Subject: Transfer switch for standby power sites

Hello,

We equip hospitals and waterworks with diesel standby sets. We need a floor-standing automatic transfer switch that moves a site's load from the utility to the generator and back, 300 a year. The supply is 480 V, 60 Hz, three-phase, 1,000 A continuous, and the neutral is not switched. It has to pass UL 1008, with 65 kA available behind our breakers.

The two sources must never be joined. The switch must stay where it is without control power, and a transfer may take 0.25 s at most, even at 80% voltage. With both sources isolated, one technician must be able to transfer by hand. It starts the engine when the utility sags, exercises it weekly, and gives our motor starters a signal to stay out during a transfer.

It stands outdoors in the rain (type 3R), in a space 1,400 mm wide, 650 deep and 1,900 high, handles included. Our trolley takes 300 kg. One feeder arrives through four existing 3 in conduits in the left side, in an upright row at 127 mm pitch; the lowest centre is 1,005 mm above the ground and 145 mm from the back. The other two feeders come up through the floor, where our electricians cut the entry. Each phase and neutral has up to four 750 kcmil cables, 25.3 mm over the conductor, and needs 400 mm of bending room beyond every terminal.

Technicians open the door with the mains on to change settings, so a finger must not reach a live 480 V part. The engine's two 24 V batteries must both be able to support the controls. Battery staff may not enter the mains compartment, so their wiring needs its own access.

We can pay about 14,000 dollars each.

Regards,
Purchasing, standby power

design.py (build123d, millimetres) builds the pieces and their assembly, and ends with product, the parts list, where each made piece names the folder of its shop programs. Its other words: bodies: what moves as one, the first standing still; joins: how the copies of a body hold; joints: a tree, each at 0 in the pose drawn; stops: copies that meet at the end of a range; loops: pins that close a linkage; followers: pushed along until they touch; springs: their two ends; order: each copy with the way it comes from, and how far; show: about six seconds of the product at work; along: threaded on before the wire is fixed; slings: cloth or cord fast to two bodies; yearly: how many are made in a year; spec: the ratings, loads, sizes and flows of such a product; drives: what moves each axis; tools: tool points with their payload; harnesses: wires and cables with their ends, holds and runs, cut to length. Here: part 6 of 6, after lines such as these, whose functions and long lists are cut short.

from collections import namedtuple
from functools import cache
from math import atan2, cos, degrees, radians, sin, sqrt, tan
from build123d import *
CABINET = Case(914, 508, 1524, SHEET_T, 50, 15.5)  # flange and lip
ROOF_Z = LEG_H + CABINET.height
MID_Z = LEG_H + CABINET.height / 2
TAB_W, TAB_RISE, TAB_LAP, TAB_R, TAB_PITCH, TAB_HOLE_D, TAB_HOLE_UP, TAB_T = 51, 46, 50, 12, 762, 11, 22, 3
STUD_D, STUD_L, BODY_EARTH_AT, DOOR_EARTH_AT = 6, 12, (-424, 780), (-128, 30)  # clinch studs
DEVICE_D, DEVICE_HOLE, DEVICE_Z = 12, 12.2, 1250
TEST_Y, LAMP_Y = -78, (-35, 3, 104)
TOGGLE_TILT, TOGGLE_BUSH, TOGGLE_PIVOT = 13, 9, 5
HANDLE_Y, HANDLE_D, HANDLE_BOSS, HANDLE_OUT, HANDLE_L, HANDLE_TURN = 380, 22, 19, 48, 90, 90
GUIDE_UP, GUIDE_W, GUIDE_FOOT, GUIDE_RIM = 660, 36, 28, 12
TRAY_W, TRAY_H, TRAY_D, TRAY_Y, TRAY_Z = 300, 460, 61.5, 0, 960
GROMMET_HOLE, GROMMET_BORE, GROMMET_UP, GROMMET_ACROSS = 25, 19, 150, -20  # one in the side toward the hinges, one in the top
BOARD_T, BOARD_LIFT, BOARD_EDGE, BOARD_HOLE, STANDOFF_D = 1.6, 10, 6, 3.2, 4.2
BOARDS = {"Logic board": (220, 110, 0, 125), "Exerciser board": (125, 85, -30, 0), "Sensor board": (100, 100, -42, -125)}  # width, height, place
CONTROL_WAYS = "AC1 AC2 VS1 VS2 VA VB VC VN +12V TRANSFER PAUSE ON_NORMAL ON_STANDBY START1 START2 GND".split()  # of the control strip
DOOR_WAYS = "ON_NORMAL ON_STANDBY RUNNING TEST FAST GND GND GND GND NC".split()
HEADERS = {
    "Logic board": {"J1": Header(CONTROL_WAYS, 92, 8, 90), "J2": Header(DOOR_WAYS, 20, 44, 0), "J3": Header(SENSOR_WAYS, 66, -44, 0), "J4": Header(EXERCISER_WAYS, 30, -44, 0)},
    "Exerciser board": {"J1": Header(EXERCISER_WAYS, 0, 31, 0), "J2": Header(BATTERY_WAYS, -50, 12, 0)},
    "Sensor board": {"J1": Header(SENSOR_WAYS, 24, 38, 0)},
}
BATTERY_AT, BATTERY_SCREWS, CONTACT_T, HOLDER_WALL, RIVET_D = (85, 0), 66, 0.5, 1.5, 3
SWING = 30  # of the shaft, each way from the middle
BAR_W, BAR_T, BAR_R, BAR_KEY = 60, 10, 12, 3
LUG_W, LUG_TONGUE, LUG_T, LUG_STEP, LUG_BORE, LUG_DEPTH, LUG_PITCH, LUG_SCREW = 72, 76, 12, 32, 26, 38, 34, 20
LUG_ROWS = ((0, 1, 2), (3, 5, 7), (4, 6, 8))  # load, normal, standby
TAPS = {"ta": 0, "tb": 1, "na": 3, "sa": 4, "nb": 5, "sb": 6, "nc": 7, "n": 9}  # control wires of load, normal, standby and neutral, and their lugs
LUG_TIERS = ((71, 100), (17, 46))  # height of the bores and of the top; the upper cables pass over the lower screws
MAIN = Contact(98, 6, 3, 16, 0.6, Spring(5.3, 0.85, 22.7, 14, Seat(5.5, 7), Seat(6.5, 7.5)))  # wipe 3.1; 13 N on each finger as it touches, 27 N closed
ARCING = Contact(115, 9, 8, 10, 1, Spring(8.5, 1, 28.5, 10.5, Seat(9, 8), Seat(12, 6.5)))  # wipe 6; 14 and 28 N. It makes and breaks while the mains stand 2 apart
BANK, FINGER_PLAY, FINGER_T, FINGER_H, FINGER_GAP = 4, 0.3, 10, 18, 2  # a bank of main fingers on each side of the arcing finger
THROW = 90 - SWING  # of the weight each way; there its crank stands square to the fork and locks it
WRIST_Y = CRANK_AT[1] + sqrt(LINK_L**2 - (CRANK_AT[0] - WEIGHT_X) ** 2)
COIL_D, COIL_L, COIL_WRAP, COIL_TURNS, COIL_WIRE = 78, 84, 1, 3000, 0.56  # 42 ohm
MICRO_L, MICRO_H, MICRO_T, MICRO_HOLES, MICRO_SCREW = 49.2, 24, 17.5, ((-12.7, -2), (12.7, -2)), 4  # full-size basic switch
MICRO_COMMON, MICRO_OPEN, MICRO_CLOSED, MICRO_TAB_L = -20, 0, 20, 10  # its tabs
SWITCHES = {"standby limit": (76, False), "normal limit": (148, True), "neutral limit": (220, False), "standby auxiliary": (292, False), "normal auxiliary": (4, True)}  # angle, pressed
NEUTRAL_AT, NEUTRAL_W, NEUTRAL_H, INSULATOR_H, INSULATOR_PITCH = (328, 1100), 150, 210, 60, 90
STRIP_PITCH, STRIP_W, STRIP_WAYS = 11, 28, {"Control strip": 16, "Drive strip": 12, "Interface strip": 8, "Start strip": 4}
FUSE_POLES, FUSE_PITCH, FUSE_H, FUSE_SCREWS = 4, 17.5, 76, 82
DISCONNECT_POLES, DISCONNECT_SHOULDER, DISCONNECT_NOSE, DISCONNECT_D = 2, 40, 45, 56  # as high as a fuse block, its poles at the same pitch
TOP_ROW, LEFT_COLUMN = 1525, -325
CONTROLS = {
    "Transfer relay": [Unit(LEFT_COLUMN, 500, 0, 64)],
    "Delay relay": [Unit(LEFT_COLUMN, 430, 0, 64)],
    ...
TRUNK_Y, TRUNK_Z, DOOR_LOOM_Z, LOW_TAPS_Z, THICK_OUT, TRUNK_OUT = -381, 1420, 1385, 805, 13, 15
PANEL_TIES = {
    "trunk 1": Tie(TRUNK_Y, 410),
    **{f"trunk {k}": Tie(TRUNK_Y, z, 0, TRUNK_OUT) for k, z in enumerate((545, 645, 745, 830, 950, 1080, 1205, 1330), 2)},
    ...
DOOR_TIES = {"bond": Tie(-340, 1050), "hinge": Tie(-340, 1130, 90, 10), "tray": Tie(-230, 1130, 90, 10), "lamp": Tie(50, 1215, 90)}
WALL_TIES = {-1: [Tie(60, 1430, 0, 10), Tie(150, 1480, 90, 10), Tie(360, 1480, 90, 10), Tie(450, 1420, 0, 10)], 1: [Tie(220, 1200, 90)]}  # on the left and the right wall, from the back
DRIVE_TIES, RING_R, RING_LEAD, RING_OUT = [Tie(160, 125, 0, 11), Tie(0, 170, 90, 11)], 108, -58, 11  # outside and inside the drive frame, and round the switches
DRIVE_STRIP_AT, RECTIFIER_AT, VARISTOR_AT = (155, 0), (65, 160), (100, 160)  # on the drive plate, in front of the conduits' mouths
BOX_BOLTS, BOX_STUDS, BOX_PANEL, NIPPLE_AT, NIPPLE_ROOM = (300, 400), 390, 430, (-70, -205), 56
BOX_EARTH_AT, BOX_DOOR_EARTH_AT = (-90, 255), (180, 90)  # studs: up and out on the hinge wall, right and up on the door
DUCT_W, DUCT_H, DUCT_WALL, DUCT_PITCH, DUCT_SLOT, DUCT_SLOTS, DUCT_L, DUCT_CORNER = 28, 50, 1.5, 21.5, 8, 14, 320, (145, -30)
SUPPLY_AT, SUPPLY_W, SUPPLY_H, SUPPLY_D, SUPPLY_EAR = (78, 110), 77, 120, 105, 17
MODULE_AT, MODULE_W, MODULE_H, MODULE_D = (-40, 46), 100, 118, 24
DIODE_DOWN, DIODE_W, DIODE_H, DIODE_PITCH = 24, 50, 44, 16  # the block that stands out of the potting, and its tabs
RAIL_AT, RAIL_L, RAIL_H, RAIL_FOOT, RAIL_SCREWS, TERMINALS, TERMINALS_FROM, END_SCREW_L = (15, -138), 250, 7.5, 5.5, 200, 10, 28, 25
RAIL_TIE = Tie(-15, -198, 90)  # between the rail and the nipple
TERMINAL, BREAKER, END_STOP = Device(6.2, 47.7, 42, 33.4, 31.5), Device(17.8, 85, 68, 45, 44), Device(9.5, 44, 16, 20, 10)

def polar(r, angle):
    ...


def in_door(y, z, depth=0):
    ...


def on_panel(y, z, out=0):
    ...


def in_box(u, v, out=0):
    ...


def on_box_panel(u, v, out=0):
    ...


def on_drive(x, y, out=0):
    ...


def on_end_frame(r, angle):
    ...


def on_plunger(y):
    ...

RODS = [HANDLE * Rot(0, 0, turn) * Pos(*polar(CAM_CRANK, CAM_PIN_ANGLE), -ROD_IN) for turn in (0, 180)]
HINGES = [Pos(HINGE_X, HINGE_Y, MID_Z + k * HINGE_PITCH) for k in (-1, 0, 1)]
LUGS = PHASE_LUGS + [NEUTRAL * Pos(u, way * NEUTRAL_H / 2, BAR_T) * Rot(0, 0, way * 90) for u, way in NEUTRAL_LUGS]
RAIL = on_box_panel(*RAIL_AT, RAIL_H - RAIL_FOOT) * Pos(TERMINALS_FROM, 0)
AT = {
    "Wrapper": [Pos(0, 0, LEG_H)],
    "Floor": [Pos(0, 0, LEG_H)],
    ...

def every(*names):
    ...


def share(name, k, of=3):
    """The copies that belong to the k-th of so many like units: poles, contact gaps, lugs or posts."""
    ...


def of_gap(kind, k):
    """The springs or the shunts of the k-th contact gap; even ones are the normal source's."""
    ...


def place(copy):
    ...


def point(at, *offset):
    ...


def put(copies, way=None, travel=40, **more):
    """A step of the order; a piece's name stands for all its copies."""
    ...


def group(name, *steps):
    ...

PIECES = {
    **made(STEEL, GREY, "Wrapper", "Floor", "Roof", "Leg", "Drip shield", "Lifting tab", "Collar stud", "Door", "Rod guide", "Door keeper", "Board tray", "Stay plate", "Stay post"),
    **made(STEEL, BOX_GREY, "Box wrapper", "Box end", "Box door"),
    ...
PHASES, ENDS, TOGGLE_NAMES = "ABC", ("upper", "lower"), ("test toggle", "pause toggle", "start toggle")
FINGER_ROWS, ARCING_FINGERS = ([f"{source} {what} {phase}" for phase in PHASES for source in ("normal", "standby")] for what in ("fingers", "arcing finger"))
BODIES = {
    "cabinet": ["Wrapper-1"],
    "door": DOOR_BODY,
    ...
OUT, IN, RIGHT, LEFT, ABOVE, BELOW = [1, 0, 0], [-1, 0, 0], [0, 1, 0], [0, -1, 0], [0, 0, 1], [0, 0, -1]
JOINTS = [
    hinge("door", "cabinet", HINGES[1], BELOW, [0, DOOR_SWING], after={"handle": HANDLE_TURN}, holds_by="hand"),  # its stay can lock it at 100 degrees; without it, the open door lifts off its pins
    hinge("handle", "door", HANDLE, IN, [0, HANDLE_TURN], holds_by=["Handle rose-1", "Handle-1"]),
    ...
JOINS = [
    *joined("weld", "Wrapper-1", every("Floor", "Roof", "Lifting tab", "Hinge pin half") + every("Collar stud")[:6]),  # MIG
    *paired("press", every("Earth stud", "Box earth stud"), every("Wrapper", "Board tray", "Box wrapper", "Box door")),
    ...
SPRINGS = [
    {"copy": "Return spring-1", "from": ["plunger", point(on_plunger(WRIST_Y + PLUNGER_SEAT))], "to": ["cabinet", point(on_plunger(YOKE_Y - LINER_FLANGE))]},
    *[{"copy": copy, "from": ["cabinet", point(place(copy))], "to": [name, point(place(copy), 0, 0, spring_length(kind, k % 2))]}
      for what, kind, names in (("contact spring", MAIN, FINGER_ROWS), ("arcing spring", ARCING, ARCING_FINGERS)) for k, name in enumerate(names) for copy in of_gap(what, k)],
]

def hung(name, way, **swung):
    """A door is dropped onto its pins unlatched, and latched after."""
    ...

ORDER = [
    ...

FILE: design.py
    put("@panel", OUT, 580), put(every("Panel nut")[:6], OUT, 560), put("Control cover", OUT, 560), put(every("Hood screw")[:2], OUT, 560),
    put("Pole guard", OUT, 200), put("Guard screw", OUT, 200),
    # doors
    group("board box", put("Board tray"), put(["Board standoff", "Tray stud", "Earth stud-2"], OUT)),
    group("door", put("Door"), put("Hinge socket half", LEFT), put(["Rod guide", "Door keeper", "Stay plate"], IN), put("@board box", IN, 60), put("Long gasket", IN, 80), put("Short gasket", IN, 80),
          put("Label", OUT), put(["Lamp bezel", "Green lens", "Red lens", "Amber lens"], OUT), put("Lamp nut", IN, 80),
          put(["Toggle case-1", "Toggle lever-1"], IN, 80), put("Toggle nut-1", OUT), put(["Handle rose", "Handle"], OUT, 60), put("Rose screw", path=[[14, 0, 0], [0, 70, 0]]), put("Rose nut", IN, 80),
          put("Latch cam", IN), put("Cam bolt-1", IN), put("Rod shim", IN), put("Latch rod-1", ABOVE, 750), put("Latch rod-2", BELOW, 750), put("Rod pivot screw", IN),
          put("Pivot locknut", path=[[6, 0, 0], [0, -50, 0], [-120, 0, 0]]), put("Latch roller", IN), put("Roller screw-1", LEFT, 850), put("Roller screw-2", RIGHT, 90),
          put("Grommet-1", path=[[0, -20, 0], [-60, 0, 0]]), put("Grommet-2", path=[[0, 0, 20], [-60, 0, 0]]),
          put([*BOARDS, "Battery holder", "Battery contact", "Door tie mount", "Earth nut-2"], IN, 80), put("Board screw", IN, 70), put("Battery", IN, 70),
          put("Cover post", IN, 70), put("Board cover", IN), put("Cover screw", IN),
          put("Door stay", ABOVE), put("Stay screw", ABOVE)),
    hung("@door", OUT, turn={"at": point(HINGES[1]), "axis": BELOW, "angle": 120}),  # there it lifts clear of the drip shield
    group("box door", put("Box door"), put("Box socket half", IN), *[put(copy, LEFT) for copy in every("Box gasket")],
          put("Box earth stud-2", RIGHT), put("Box earth nut-2", LEFT), put(["Lock housing", "Lock insert"], RIGHT), put("Lock nut", LEFT), put("Lock tongue", LEFT), put("Cam bolt-2", LEFT)),
    hung("@box door", RIGHT),
]

# Electrics
# Normal, 480 V: taps on the upper lugs and the neutral, "Normal taps", Fuse block-1 (2 A), interface transformers and the return stroke.
# Standby, 480 V: "Standby and load taps", Fuse block-2, sensing transformer (Control transformer-1), which also feeds the boards, and the transfer stroke.
# Load, 480 V: the same harness and fuse block, supply transformer (Control transformer-2), 12 V 1.6 A for the boards.
# Engine batteries, 24 V DC 5 A: a 10 A breaker each in the side box, "Box loom", diode module, converter.
# Converter, 12 V DC: "Converter output", 2 A breaker, "Panel loom" to the relays and the control strip.
# Solenoid, 9.3 A pulse: limit switch of the source, transfer relay, disconnect, neutral limit, rectifier, resistor ("Panel loom", "Switch loom").
# The 2 A time-delay fuses pass its pulse of 65 ms. A stalled coil draws 3.5 to 4.7 times their rating and warms by 7 K/s at most; they clear in a few seconds.
# The disconnect opens both legs of the solenoid's feed. The engine start circuit has a toggle of its own, on the bracket, where there is no mains.
# Motor pause: with the pause toggle on, the delay relay opens ways 3 and 4 of the start strip, and the load's starters stay out during a transfer.
# Earth: earth bar on a bare seat of the panel, serrated nuts and bolts to the cabinet and the side box, "Door bond" and "Box bond" to their doors.
# Relay coils, auxiliary switches, sensing and engine start: control strip, "Door loom", logic board.
# Logic board: "Lamp loom" to the lamps and the test toggle, "Sensor lead" and "Exerciser lead" to the other boards; 9 V keep the exerciser's clock.


def direction(at, *offset):
    return [round(b - a, 3) for a, b in zip(point(at), point(at, *offset))]


def terminals(copy, by, out, *pins):
    """The end of a harness; the pins, numbered from 1, and the way out are in the piece's own frame."""
    at = place(copy)
    middle = [sum(v) / len(pins) for v in zip(*pins)]
    return {"on": copy, "by": by, "at": point(at, *middle), "out": direction(at, *out), "pins": {str(k): point(at, *pin) for k, pin in enumerate(pins, 1)}}


def tabs(copy, width, height, *grid):
    return terminals(copy, f"spade {width}", (0, 0, 1), *[(at.position.X, at.position.Y, height) for at in GridLocations(*grid)])


def strip_row(name, side):
    ways = STRIP_WAYS[name]
    return terminals(f"{name}-1", "fork", (0, side, 0), *[((k - (ways - 1) / 2) * STRIP_PITCH, side * 7, 9) for k in range(ways)])


def drive_mouths(side):
    ways = STRIP_WAYS["Drive strip"]
    return terminals("Drive strip-1", "ferrule", (0, side, 0), *[((k - (ways - 1) / 2) * STRIP_PITCH, side * STRIP_W / 2, 9) for k in range(ways)])


def fuse_mouths(copy, side, poles=FUSE_POLES):
    return terminals(copy, "ferrule", (0, side, 0), *[((k - (poles - 1) / 2) * FUSE_PITCH, side * FUSE_H / 2, 14) for k in range(poles)])


def rail_mouths(copy, side, count=1, device=TERMINAL):
    return terminals(copy, "ferrule", (0, side, 0), *[(k * device.width, side * device.height / 2, RAIL_FOOT + 0.55 * device.shoulder) for k in range(count)])


def supply_leads(side):
    return terminals("DC supply-1", "lead", (side, 0, 0), *[(side * SUPPLY_W / 2, 0, z) for z in (10, 14)])


def tap(name):
    turn = {"ta": 180, "tb": 180, "n": 90}.get(name, 45)
    return terminals(f"Sense screw-{list(TAPS).index(name) + 1}", "ring M4", (*polar(1, turn), 0), (0, 0, 0)) | {"after": "Foot nut-1"}


def round_lug(name):
    """A tap's wire goes back between its lug and the barrier."""
    lug, high = LUGS[TAPS[name]], LUG_TIERS[0][1]
    off_top = [point(lug, -8, 0, high + 3), point(lug, -14, 10, high - 30)] if TAPS[name] in LUG_ROWS[0] else []
    return [name, *off_top, *[point(lug, -10, LUG_W / 2 + 7, z) for z in (LUG_T + 4, -2 * BAR_T)]]


def over_panel(y, z, out=THICK_OUT):
    return point(on_panel(y, z, out))


def on_trunk(z):
    return over_panel(TRUNK_Y, z, TRUNK_OUT)


def on_top(y):
    return over_panel(y, TRUNK_Z, TRUNK_OUT)


def over_drive(x, y, out):
    return point(on_drive(x, y, out))


def over_end_frame(r, angle):
    return point(on_end_frame(r, angle), 0, 0, RING_OUT)


def at_slot(k, v=0, out=22):
    """A point above, in or below the k-th slot of the box's open duct."""
    return point(place("Duct-1"), (k - (DUCT_SLOTS + 1) / 2) * DUCT_PITCH, v, out)


def panel_tie(name):
    return f"Panel tie mount-{list(PANEL_TIES).index(name) + 1}"


def door_tie(name):
    return f"Door tie mount-{list(DOOR_TIES).index(name) + 1}"


def header(board, ref):
    return {"board": f"{board}-1", "ref": ref}


def over_header(board, ref, u=0, v=0):
    """A point between a plug and the cover, to the side of it by u and above it by v."""
    _, x, y, _ = HEADERS[board][ref]
    return point(place(f"{board}-1"), x - u, y + v, LOOM_DEPTH - BOARD_LIFT)


def through_grommet(k, side=0, before=35, behind=15):
    return [point(place(f"Grommet-{k}"), 0, side, z) for z in (before, -behind)]


def tie_hold(copy):
    at = place(copy)
    ties = dict(zip([*every("Door tie mount", "Wall tie mount", "Panel tie mount", "Box tie mount"), COIL_TIE, INNER_TIE],
                    [*DOOR_TIES.values(), *WALL_TIES[-1], *WALL_TIES[1], *PANEL_TIES.values(), RAIL_TIE, *DRIVE_TIES]))
    return {"tie": copy, "at": point(at, 0, 0, ties[copy].out if copy in ties else RING_OUT), "along": direction(at, 0, 1, 0)}


def breakout(k, along=(1, 0, 0)):
    """Where a bundle parts in the open duct, by its k-th slot."""
    return {"at": at_slot(k), "along": direction(place("Duct-1"), *along)}


def down_slot(k):
    return [at_slot(k), at_slot(k, -DUCT_W / 2 - 8)]


def dressed(*via, **more):
    return {"via": list(via), "dressed": True, **more}


def wire_list(*kinds):
    """A kind is a size, its amps and its wires as "net from to"."""
    return [[*wire.split(), size, amps] for size, amps, wires in kinds for wire in wires.split(",")]


def loom(name, after, ends, runs, lengths, *kinds, **cover):
    """Wires dressed by hand along runs of ends, tie mounts and points; the lengths go from stop to stop, in the order of the runs."""
    lengths, vias = iter(lengths), []
    for *run, last in runs:
        vias.append([item for stop in run for item in ([stop, next(lengths)] if isinstance(stop, str) else [stop])] + [last])
    ties = [stop for run in runs for stop in run if isinstance(stop, str) and stop not in ends]
    return {"name": name, "after": after, "ends": ends, "holds": {tie: tie_hold(tie) for tie in ties}, "runs": [dressed(*via, **cover) for via in vias], "wires": wire_list(*kinds)}


def rail_link(name, net, amps, first, last, length, reach):
    """A loop between two mouths on one side of the rail, out to reach from its middle."""
    bends = [[*end["at"][:2], point(RAIL, 0, reach, 0)[2]] for end in (first, last)]
    return {"name": name, "after": "End stop screw-1", "ends": {"a": first, "b": last}, "runs": [dressed("a", length, *bends, "b")], "wires": [[net, "a.1", "b.1", BOX_WIRE, amps]]}


def board_lead(name, first, last, length):
    """Pin for pin between two plugs."""
    wires = ",".join(f"{net} a.{k} b.{k}" for k, net in enumerate(HEADERS[first[0]][first[1]].ways, 1) if net != "NC")
    return loom(name, "Battery-1", {"a": header(*first), "b": header(*last)}, [["a", over_header(*first), over_header(*last), "b"]], [length], (*SIGNAL, wires))


SIGNAL, LOOM_DEPTH = ("AWG22 blue", 0.1), 50
MAINS, LOW, BOX_WIRE = ("AWG16 600 V red", 1), ("AWG18 600 V blue", 1.6), "AWG16 blue"
*LEFT_TIES, BOX_TIE = every("Wall tie mount")
RING = every("Switch tie mount")[:len(SWITCHES)]
COIL_TIE, INNER_TIE = every("Switch tie mount")[len(SWITCHES):]
RING_ANGLES = [angle + RING_LEAD for angle, _ in SWITCHES.values()]
UNDER_DEVICES = point(in_door(GROMMET_ACROSS, DEVICE_Z - 25, TRAY_D / 2))
HARNESSES = [
    {"name": "Door bond", "after": "Battery-1",
     "ends": {"body": terminals("Earth nut-1", "ring M6", (0, 1, 0), (0, 0, 0)) | {"after": "@door"}, "door": terminals("Earth nut-2", "ring M6", (0, 1, 0), (0, 0, 0))},
     "holds": {"tie": tie_hold(door_tie("bond"))},
     "runs": [["body", 380, [CABINET.depth - 25, BODY_EARTH_AT[0] + 45, MID_Z], point(place(door_tie("bond")), 0, -45, 25), "tie"],
              dressed("tie", 351, point(place(door_tie("bond")), 0, 45, 9), *through_grommet(1, -5), "door")],
     "wires": [["PE", "body.1", "door.1", "AWG10 green-yellow flex"]]},

    {"name": "Box bond", "after": "@box door",
     "ends": {"body": terminals("Box earth nut-1", "ring M6", (0, 1, 0), (0, 0, 0)), "door": terminals("Box earth nut-2", "ring M6", (0, -1, 0), (0, 0, 0))},
     "runs": [["body", 290, point(in_box(130, 0, BOX_EARTH_AT[1])), "door"]],
     "wires": [["PE", "body.1", "door.1", "AWG14 green-yellow flex"]]},

    {"name": "Door loom", "after": "Battery-1",
     "ends": {"logic": header("Logic board", "J1") | {"fitted_in_place": True}, "strip": strip_row("Control strip", -1) | {"after": "@door"}},
     "holds": {**{name: tie_hold(door_tie(name)) for name in ("tray", "hinge")}, **{f"wall{k}": tie_hold(copy) | {"after": "@door"} for k, copy in enumerate(LEFT_TIES, 1)},
               **{f"panel{k}": tie_hold(panel_tie(f"door {k}")) | {"after": "@door"} for k in (1, 2)}},
     "runs": [dressed("logic", 170, over_header("Logic board", "J1"), *through_grommet(1, 4)[::-1], "tray", 110, "hinge"),
              {"via": ["hinge", 400, point(place(door_tie("hinge")), 0, 45, 25), [CABINET.depth - 30, BODY_EARTH_AT[0] + 30, 1280], "wall4"], "cover": "spiral"},
              dressed("wall4", 147, point(place("Wall tie mount-3"), 0, -90, 10), "wall3", 210, "wall2", 137, point(place("Wall tie mount-2"), 0, 90, 10), "wall1", 206,  # above and behind the conduits
                      point(place("Wall tie mount-1"), 0, 45, 10), over_panel(-410, DOOR_LOOM_Z, 36), over_panel(-355, DOOR_LOOM_Z, 36), over_panel(-320, DOOR_LOOM_Z, 10), "panel1", 250, "panel2", 332,
                      over_panel(45, DOOR_LOOM_Z, 10), over_panel(60, 1400, 55), over_panel(60, 1538, 55), over_panel(60, 1538, 24), "strip")],
     "wires": [[net, f"logic.{k}", f"strip.{k}", SIGNAL[0], 1.6 if net in ("AC1", "AC2", "+12V", "GND") else 0.5] for k, net in enumerate(CONTROL_WAYS, 1)]},

    {"name": "Lamp loom", "after": "Battery-1",
     "ends": {"logic": header("Logic board", "J2") | {"fitted_in_place": True}, "test": terminals("Toggle case-1", "spade 6.3", (0, 0, -1), *[(5.25, v, -28) for v in (-9.5, 9.5, 0)]),
              **{name: terminals(copy, "lead", (0, 0, -1), (-2, 0, -24), (2, 0, -24)) for name, copy in zip(("green", "red", "amber"), every("Lamp bezel"))}},
     "holds": {"fan": {"at": point(place("Grommet-2"), 0, 0, 15), "along": ABOVE}, "tie": tie_hold(door_tie("lamp"))},
     "runs": [dressed("logic", 96, over_header("Logic board", "J2"), through_grommet(2)[1], "fan"),
              *[dressed("fan", length, UNDER_DEVICES, point(in_door(y, DEVICE_Z, depth)), end)
                for end, length, y, depth in (("test", 102, TEST_Y, 60), ("green", 72, LAMP_Y[0], 45), ("red", 77, LAMP_Y[1], 45))],
              dressed("fan", 94, UNDER_DEVICES, point(place(door_tie("lamp")), 0, 30, 9), "tie", 100,
                      point(place(door_tie("lamp")), 0, -25, 9), point(in_door(LAMP_Y[2], DEVICE_Z - 15, 45)), "amber")],
     "wires": [[net, f"logic.{k}", end, *SIGNAL] for k, (net, end) in enumerate(zip(DOOR_WAYS, "green.1 red.1 amber.1 test.1 test.2 green.2 red.2 amber.2 test.3".split()), 1)]},

    board_lead("Sensor lead", ("Logic board", "J3"), ("Sensor board", "J1"), 208),
    board_lead("Exerciser lead", ("Logic board", "J4"), ("Exerciser board", "J1"), 90),
    loom("Battery lead", "Battery-1",
         {**{pole: terminals(copy, "solder", (0, 0, 1), (0, 0, CONTACT_T + HOLDER_WALL + 3)) for pole, copy in zip(("plus", "minus"), every("Battery contact"))}, "board": header("Exerciser board", "J2")},
         [[pole, point(place(copy), 0, 0, 28), over_header("Exerciser board", "J2", 25, 25), over_header("Exerciser board", "J2"), "board"] for pole, copy in zip(("plus", "minus"), every("Battery contact"))],
         [121, 132], ("AWG24 red", 0.01, "+9V plus.1 board.1"), ("AWG24 black", 0.01, "GND minus.1 board.2")),

    loom("Normal taps", "Foot nut-1", {"fuses": fuse_mouths("Fuse block-1", -1), **{name: tap(name) for name in ("na", "nb", "nc", "n")}},
         [["n", over_panel(240, 1167, INSULATOR_H + BAR_T + LUG_T), over_panel(232, 1130), panel_tie("normal c"), panel_tie("normal b"), panel_tie("normal a"),
           over_panel(-190, 1130), over_panel(-190, 1235, 34), over_panel(-150, 1295, 34), over_panel(-150, 1310, 10), panel_tie("taps"),
           over_panel(-150, 1355, 10), over_panel(-150, 1372, 34), over_panel(-150, 1435, 34), over_panel(-150, 1455), "fuses"],
          *[[*round_lug(f"n{phase}"), over_panel(PANEL_TIES[f"normal {phase}"][0] + 35, 1125), panel_tie(f"normal {phase}")] for phase in "abc"]],
         [313, 100, 100, 269, 169, 238, 238, 238],
         (*MAINS, "NA na.1 fuses.1, NB nb.1 fuses.2, NC nc.1 fuses.3"), ("AWG16 600 V white", 1, "N n.1 fuses.4"), cover="sleeve"),

    # tied to the panel before the switch covers its mounts
    loom("Standby and load taps", "Neutral bolt-1", {"fuses": fuse_mouths("Fuse block-2", 1), **{name: tap(name) for name in ("sa", "sb", "ta", "tb")}},
         [[panel_tie("standby b"), over_panel(-20, LOW_TAPS_Z, 7), panel_tie("standby a"), over_panel(-126, LOW_TAPS_Z, 7), over_panel(-150, 822), over_panel(-200, 828), "fuses"],
          *[[*round_lug(source + phase), over_panel(PANEL_TIES[f"standby {phase}"][0] + 40, 801), panel_tie(f"standby {phase}")] for source in "st" for phase in "ab"]],
         [100, 156, 250, 250, 322, 322],
         (*MAINS, "SA sa.1 fuses.1, SB sb.1 fuses.2, TA ta.1 fuses.3, TB tb.1 fuses.4"), cover="sleeve"),

    loom("Switch loom", "Foot nut-1",
         {"strip": drive_mouths(-1), "bridge": tabs("Rectifier-1", 6.3, 15, 18, 18, 2, 2),
          **{f"sw{k}": terminals(copy, "spade 6.3", (0, -1, 0), *[(tab, -(MICRO_H + MICRO_TAB_L) / 2, 0) for tab in (MICRO_COMMON, MICRO_CLOSED if k <= 3 else MICRO_OPEN)])
             for k, copy in enumerate(every("Limit switch"), 1)},
          "varistor": terminals("Varistor-1", "spade 6.3", (0, 0, 1), (14, 0, 29), (30, 0, 29)),
          "coil": terminals("Coil-1", "lead", (1, 0, 0), *[(COIL_D / 2 + COIL_WRAP + 2, 0, z) for z in (-3, 3)])},
         [*[[f"sw{k + 1}", *[over_end_frame(RING_R + 10, RING_ANGLES[k] + turn) for turn in (42, 18)], tie] for k, tie in enumerate(RING)],
          *[[RING[k], *[over_end_frame(RING_R + 10, RING_ANGLES[k] - turn) for turn in (18, 36, 54)], RING[k - 1]] for k in (0, 4, 3, 2)],
          [RING[1], point(place(RING[1]), 8, 28, 24), point(place(RING[1]), 50, 12, 24), over_panel(200, 1165, 36), panel_tie("rise"), over_panel(200, 1270), panel_tie("cross 1"), panel_tie("cross 2"),
           over_panel(-222, 1265), over_drive(-105, 220, -18), over_drive(-60, 170, -16), INNER_TIE, over_drive(192, 170, -16), over_drive(192, 170, 16), over_drive(160, 160, 14), COIL_TIE,
           over_drive(170, 85, 30), over_drive(215, 60, 25), over_drive(215, 0, 14), "strip"],
          ["bridge", over_drive(*RECTIFIER_AT, 52), over_drive(88, 183, 48), over_drive(112, 183, 10), over_drive(160, 183, 10), COIL_TIE],
          ["coil", over_drive(190, 260, -60), over_drive(192, 225, 14), over_drive(162, 180, 14), COIL_TIE],
          ["varistor", over_drive(122, VARISTOR_AT[1], 64), over_drive(*RECTIFIER_AT, 64), "bridge"]],
         [124, 124, 124, 115, 115, 147, 147, 147, 147, 258, 166, 240, 281, 281, 194, 198, 234, 109],
         (*MAINS, "NA strip.1 sw2.1, N1 sw2.2 strip.2, SA strip.3 sw1.1, S1 sw1.2 strip.4, C2 strip.5 sw3.1, C3 sw3.2 strip.6, C3 strip.6 bridge.1, C4 strip.7 bridge.4,"
                  "C3 bridge.1 varistor.1, C4 bridge.4 varistor.2, DC+ bridge.2 strip.8, COIL+ strip.9 coil.1, COIL- bridge.3 coil.2"),
         (*LOW, "+12V strip.10 sw5.1, +12V strip.10 sw4.1, ON_NORMAL sw5.2 strip.11, ON_STANDBY sw4.2 strip.12")),

    loom("Interface loom", "Bracket screw-1",
         {"strip": strip_row("Interface strip", -1),
          **{f"t{k}": terminals(copy, "lead", (0, 0, 1), *[(u, v, 35) for v in (-13.65, 13.65) for u in (-7, 7)]) for k, copy in enumerate(every("Interface transformer"), 1)}},
         [*[[f"t{k}", over_panel(unit.y, unit.z, 54), over_panel(unit.y + 36, unit.z, 48), over_panel(unit.y + 42, unit.z - 8, 18), panel_tie(f"interface {k}")] for k, unit in enumerate(CONTROLS["Interface transformer"], 1)],
          [*[panel_tie(f"interface {k}") for k in (1, 2, 3)], over_panel(-153, 440), over_panel(-145, 440, 82), over_panel(-145, 560, 78), "strip"]],
         [105, 104, 104, 60, 60, 252],
         (*MAINS, "NA strip.1 t1.1, NB strip.2 t2.1, NC strip.3 t3.1"), ("AWG16 600 V white", 1, "N strip.4 t2.2, N strip.4 t3.2, N t3.2 t1.2"),
         (*LOW, "VA strip.5 t1.3, VB strip.6 t2.3, VC strip.7 t3.3, VN strip.8 t2.4, VN strip.8 t3.4, VN t3.4 t1.4")),

    loom("Panel loom", "Panel nut-1",
         {"start": strip_row("Start strip", 1), "normal": fuse_mouths("Fuse block-1", 1), "standby": fuse_mouths("Fuse block-2", -1), "box": rail_mouths("Rail terminal-9", -1, 2),
          "control": strip_row("Control strip", 1), "interface": strip_row("Interface strip", 1), "drive": drive_mouths(1),
          **{end: fuse_mouths("Disconnect-1", side, DISCONNECT_POLES) for end, side in (("feed", 1), ("switched", -1))},
          **{end: tabs(f"{name}-1", 6.3, 51, 10, 20, 4, 2) for end, name in (("relay", "Transfer relay"), ("delay", "Delay relay"))},  # in pairs: closed, open, common, coil
          **{end: tabs(copy, 4.8, 40, 19, 37, 2, 2) for end, copy in zip(("sense", "supply"), every("Control transformer"))},  # odd pins: primary
          **{end: terminals(f"Toggle case-{k}", "flag", (side, 0, 0), *[(side * 5.25, v, -25) for v in (0, -9.5)]) for end, k, side in (("pause", 2, -1), ("engine", 3, 1))},
          "resistor": tabs("Coil resistor-1", 6.3, 39, 140, 0, 2, 1)},
         [["start", over_panel(-200, 355, 9), panel_tie("start"), over_panel(TRUNK_Y, 355, 9), *[panel_tie(f"trunk {k}") for k in range(1, 6)],
           on_trunk(865), over_panel(TRUNK_Y - 18, 900, 24), over_panel(TRUNK_Y - 12, 920, 24), *[panel_tie(f"trunk {k}") for k in range(6, 10)],
           on_trunk(TRUNK_Z), *[panel_tie(f"top {k}") for k in (1, 2, 3)], on_top(60), "control"],
          ["delay", over_panel(LEFT_COLUMN, 430, 88), over_panel(-365, 440, 70), over_panel(TRUNK_Y, 445, 9), panel_tie("trunk 1")],
          ["relay", over_panel(LEFT_COLUMN, 500, 88), over_panel(-365, 495, 70), on_trunk(505), panel_tie("trunk 2")],
          ["supply", over_panel(LEFT_COLUMN, 570, 78), over_panel(-365, 570, 70), on_trunk(585), panel_tie("trunk 3")],
          ["resistor", over_panel(-274, 570, 64), over_panel(-295, 605, 45), over_panel(-360, 600, 30), on_trunk(610), panel_tie("trunk 3")],
          ["sense", over_panel(LEFT_COLUMN, 640, 78), over_panel(-365, 615, 70), on_trunk(612), panel_tie("trunk 3")],
          ["interface", over_panel(-280, 560, 82), over_panel(-290, 602, 88), over_panel(-360, 595, 80), on_trunk(600), panel_tie("trunk 3")],
          ["standby", over_panel(-200, 695), over_panel(-238, 698), over_panel(-275, 785), on_trunk(790), panel_tie("trunk 4")],
          ["drive", over_drive(95, 0, 24), over_drive(20, 0, 24), over_panel(-310, 978, 30), over_panel(-376, 990, 20), panel_tie("trunk 6")],
          ["pause", over_panel(-376, TOP_ROW - 5, 20), on_trunk(1470), panel_tie("trunk 9")],
          ["engine", over_panel(-270, TOP_ROW - 5, 20), on_top(-270), panel_tie("top 1")],
          ["switched", on_top(-230), panel_tie("top 1")],
          ["normal", over_panel(-150, 1590), over_panel(-85, 1590), panel_tie("fuses"), on_top(-85), panel_tie("top 2")],
          ["feed", over_panel(-230, 1592), over_panel(-85, 1592), panel_tie("fuses")],
          ["box", point(on_box_panel(98, RAIL_TIE.z, 22)), point(on_box_panel(70, RAIL_TIE.z, RAIL_TIE.out)), "Box tie mount-1",
           point(on_box_panel(*NIPPLE_AT, 20)), point(in_box(*NIPPLE_AT, -25)), BOX_TIE, over_panel(430, 1240, 40), over_panel(-TRUNK_Y, 1290),
           panel_tie("right"), on_top(-TRUNK_Y), panel_tie("top 4"), on_top(60), "control"]],
         [123, 143, 135, 100, 100, 85, 132, 130, 125, 125, 144, 125, 155, 146,  # trunk
          156, 154, 177, 176, 154, 273, 294, 354, 218, 167, 148, 169, 186, 254,  # branches
          144, 263, 272, 248, 210],  # from the side box
         (*MAINS, "NA normal.1 interface.1, NB normal.2 interface.2, NC normal.3 interface.3, NA normal.1 drive.1, N1 drive.2 relay.1, NB normal.2 relay.2,"
                  "SA standby.1 drive.3, S1 drive.4 relay.3, SB standby.2 relay.4, C1 relay.5 feed.1, C2 switched.1 drive.5, C5 relay.6 feed.2, C4 switched.2 drive.7,"
                  "DC+ drive.8 resistor.1, COIL+ resistor.2 drive.9, SA standby.1 sense.1, SB standby.2 sense.3, TA standby.3 supply.1, TB standby.4 supply.3"),
         ("AWG16 600 V white", 1, "N normal.4 interface.4"),
         (*LOW, "AC1 supply.2 control.1, AC2 supply.4 control.2, VS1 sense.2 control.3, VS2 sense.4 control.4,"
                "VA interface.5 control.5, VB interface.6 control.6, VC interface.7 control.7, VN interface.8 control.8,"
                "+12V box.2 control.9, +12V control.9 pause.1, +12V pause.1 drive.10, +12V drive.10 relay.7, GND box.1 control.16, TRANSFER control.10 relay.8,"
                "P1 pause.2 delay.7, PAUSE control.11 delay.8, MOTOR1 delay.5 start.3, MOTOR2 delay.1 start.4,"
                "ON_NORMAL drive.11 control.12, ON_STANDBY drive.12 control.13, START1 control.14 engine.1, START3 engine.2 start.1, START2 control.15 start.2")),

    {"name": "Box loom", "after": "End stop screw-1",
     "ends": {"diodes": terminals("Module potting-1", "spade 6.3", (0, 0, 1), *[(k * DIODE_PITCH, -DIODE_DOWN, MODULE_D + 11) for k in (-1, 0, 1)]), "converter": supply_leads(-1),
              **{f"q{k}": rail_mouths(f"Breaker-{k}", 1, device=BREAKER) for k in (1, 2)}, **{f"x{k}": rail_mouths(f"Rail terminal-{k}", 1) for k in (1, 4, 6)}},
     "holds": {"left": breakout(8.5), "middle": breakout(10.5)},
     "runs": [dressed("diodes", 124, at_slot(6.4, 66, 72), at_slot(7.2, 36, 62), at_slot(8, 24, 30), at_slot(8), "left"), dressed("left", 43, "middle", cover="white ties"),
              dressed("converter", 172, at_slot(9.5, 150, 14), at_slot(9.45, 65, 14), at_slot(10, 24), at_slot(10), "middle", cover="twisted"),
              *[dressed(hold, length, *down_slot(k), end) for hold, length, k, end in (
                  ("left", 56, 9, "q1"), ("left", 78, 10, "q2"), ("middle", 75, 11, "x1"), ("middle", 97, 12, "x4"), ("middle", 123, 13, "x6"))]],
     "wires": wire_list((BOX_WIRE, 5, "BAT1 q1.1 diodes.1, BAT2 q2.1 diodes.2, +24V diodes.3 x1.1, +24V x4.1 converter.1, BAT- x6.1 converter.2"))},

    {"name": "Converter output", "after": "End stop screw-1",
     "ends": {"converter": supply_leads(1), "q3": rail_mouths("Output breaker-1", -1, device=BREAKER), "x9": rail_mouths("Rail terminal-9", 1)},
     "holds": {"right": breakout(14, (0, -1, 0)) | {"at": at_slot(14, 8)}},
     "runs": [dressed("converter", 157, at_slot(14.3, 150, 14), at_slot(14.3, 60, 14), at_slot(14, 24), "right", cover="twisted"), dressed("right", 83, *down_slot(14), "x9"),
              dressed("right", 256, at_slot(14, -2), at_slot(15.6, -2), at_slot(15.6, -162), point(place("Output breaker-1"), 0, -68, 28), "q3")],
     "wires": wire_list((BOX_WIRE, 1.6, "OUT converter.1 q3.1, GND converter.2 x9.1"))},

    rail_link("Diode link", "+24V", 5, rail_mouths("Rail terminal-1", -1), rail_mouths("Rail terminal-4", -1), 50, -48),
    rail_link("Breaker link", "+12V", 1.6, rail_mouths("Output breaker-1", 1, device=BREAKER), rail_mouths("Rail terminal-10", 1), 55, 62),
]

product = {
    "name": "Floor-standing automatic transfer switch, 1,000 A, 480 V",
    "yearly": 300,
    "pieces": PIECES,
    "bodies": BODIES,
    "joins": JOINS,
    "joints": JOINTS,
    "stops": [{"joint": "transfer", "at": at, "between": ["Weight-1", "Stop buffer-1"]} for at in (0, 2 * THROW)]
             + [{"joint": name, "at": 0 if k % 2 else MAIN.wipe, "between": [share("Finger", k, 6)[BANK // 2], f"Arc runner-{k + 1}"]} for k, name in enumerate(FINGER_ROWS)]
             + [{"joint": name, "at": 0 if k % 2 else ARCING.wipe, "between": [f"Arcing finger-{k + 1}", f"Arc runner-{k + 1}"]} for k, name in enumerate(ARCING_FINGERS)],
    "loops": [
        {"between": ["link", "plunger"], "at": point(on_plunger(WRIST_Y)), "axis": LEFT},
        {"type": "slot", "between": ["shaft", "track roller"], "at": point(AT["Track roller"][0]), "axis": LEFT, "along": [cos(radians(SWING)), 0, sin(radians(SWING))]},
        *[{"type": "slot", "between": [f"{end} rod", "door"], "at": point(at, 0, GUIDE_UP, 0), "axis": OUT, "along": ABOVE} for end, at in zip(ENDS, RODS)],
    ],
    "followers": [
        *[{"joint": name, "between": [copy, "Switch cam-1"], "toward": -1} for name, copy in zip(SWITCHES, every("Switch lever"))],
        *[{"joint": name, "between": [share("Fixed pad", k, 6)[BANK], f"Moving pad-{k + 1}"], "toward": 1} for k, name in enumerate(FINGER_ROWS)],
        *[{"joint": name, "between": [f"Fixed arc tip-{k}", f"Moving arc tip-{k}"], "toward": 1} for k, name in enumerate(ARCING_FINGERS, 1)],
    ],
    "springs": SPRINGS,
    "slings": [[braid, "cabinet", "shaft"] for braid in every("Braid")]  # copper braids that stay slack
              + [[shunt, "cabinet", name] for what, names in (("shunt", FINGER_ROWS), ("arcing shunt", ARCING_FINGERS)) for k, name in enumerate(names) for shunt in of_gap(what, k)],
    # The solenoid starts with 990 N cold and 840 N hot on a lever of 33 mm, against 460 N of spring and plunger.
    # It throws the switch in 100 ms; hot and at 80% of the voltage, with 660 N, in 150 ms.
    "drives": [{"joint": "transfer", "by": ["Coil-1", "Plunger-1"], "rated": 27, "peak": 32, "speed": 1200, "brake": False}],
    "harnesses": HARNESSES,
    "order": ORDER,
    "show": [
        {"move": {"test toggle": TOGGLE_TILT}, "seconds": 0.4},
        {"move": {"handle": HANDLE_TURN, "box lock": 90}, "seconds": 0.8},
        {"move": {"door": 140, "box door": 100}, "seconds": 2},
        {"move": {"transfer": 2 * THROW}, "seconds": 1.3},
        {"move": {"test toggle": 0}, "seconds": 0.4},
        {"move": {"transfer": 0}, "seconds": 1.3},
    ],
    "spec": {
        "grams": 225000,
        "volts": 480, "amps": 1000, "hz": 60, "cooling": "AN",
        "bil_kv": 8, "watts_lost": 300,  # estimates
        "ka": 65,  # at its peak of 143 kA a pole's loop, less its shunt's pull, presses the mains on with 1.9 to 2 kN and the springs with 0.21, against 0.7 that lift them
        "ip": 24,  # type 3R, and only once the installer's conduits close the four holes
        "size": [None, None, ROOF_Z + TAB_RISE],
        "mates": [["Source bar-1", "NEMA pad 2"], ["Load bar-1", "NEMA pad 2"], ["Lug-1", "NEMA lug 2"], ["Rail-1", "DIN rail"], ["Breaker-1", "DIN foot"]],
        "swap": {"pull": OUT, "grip": "Drive frame-1", "release": "bolts", "live": False, "tools": True},  # the switch comes off its studs whole, on a hoist
    },
}
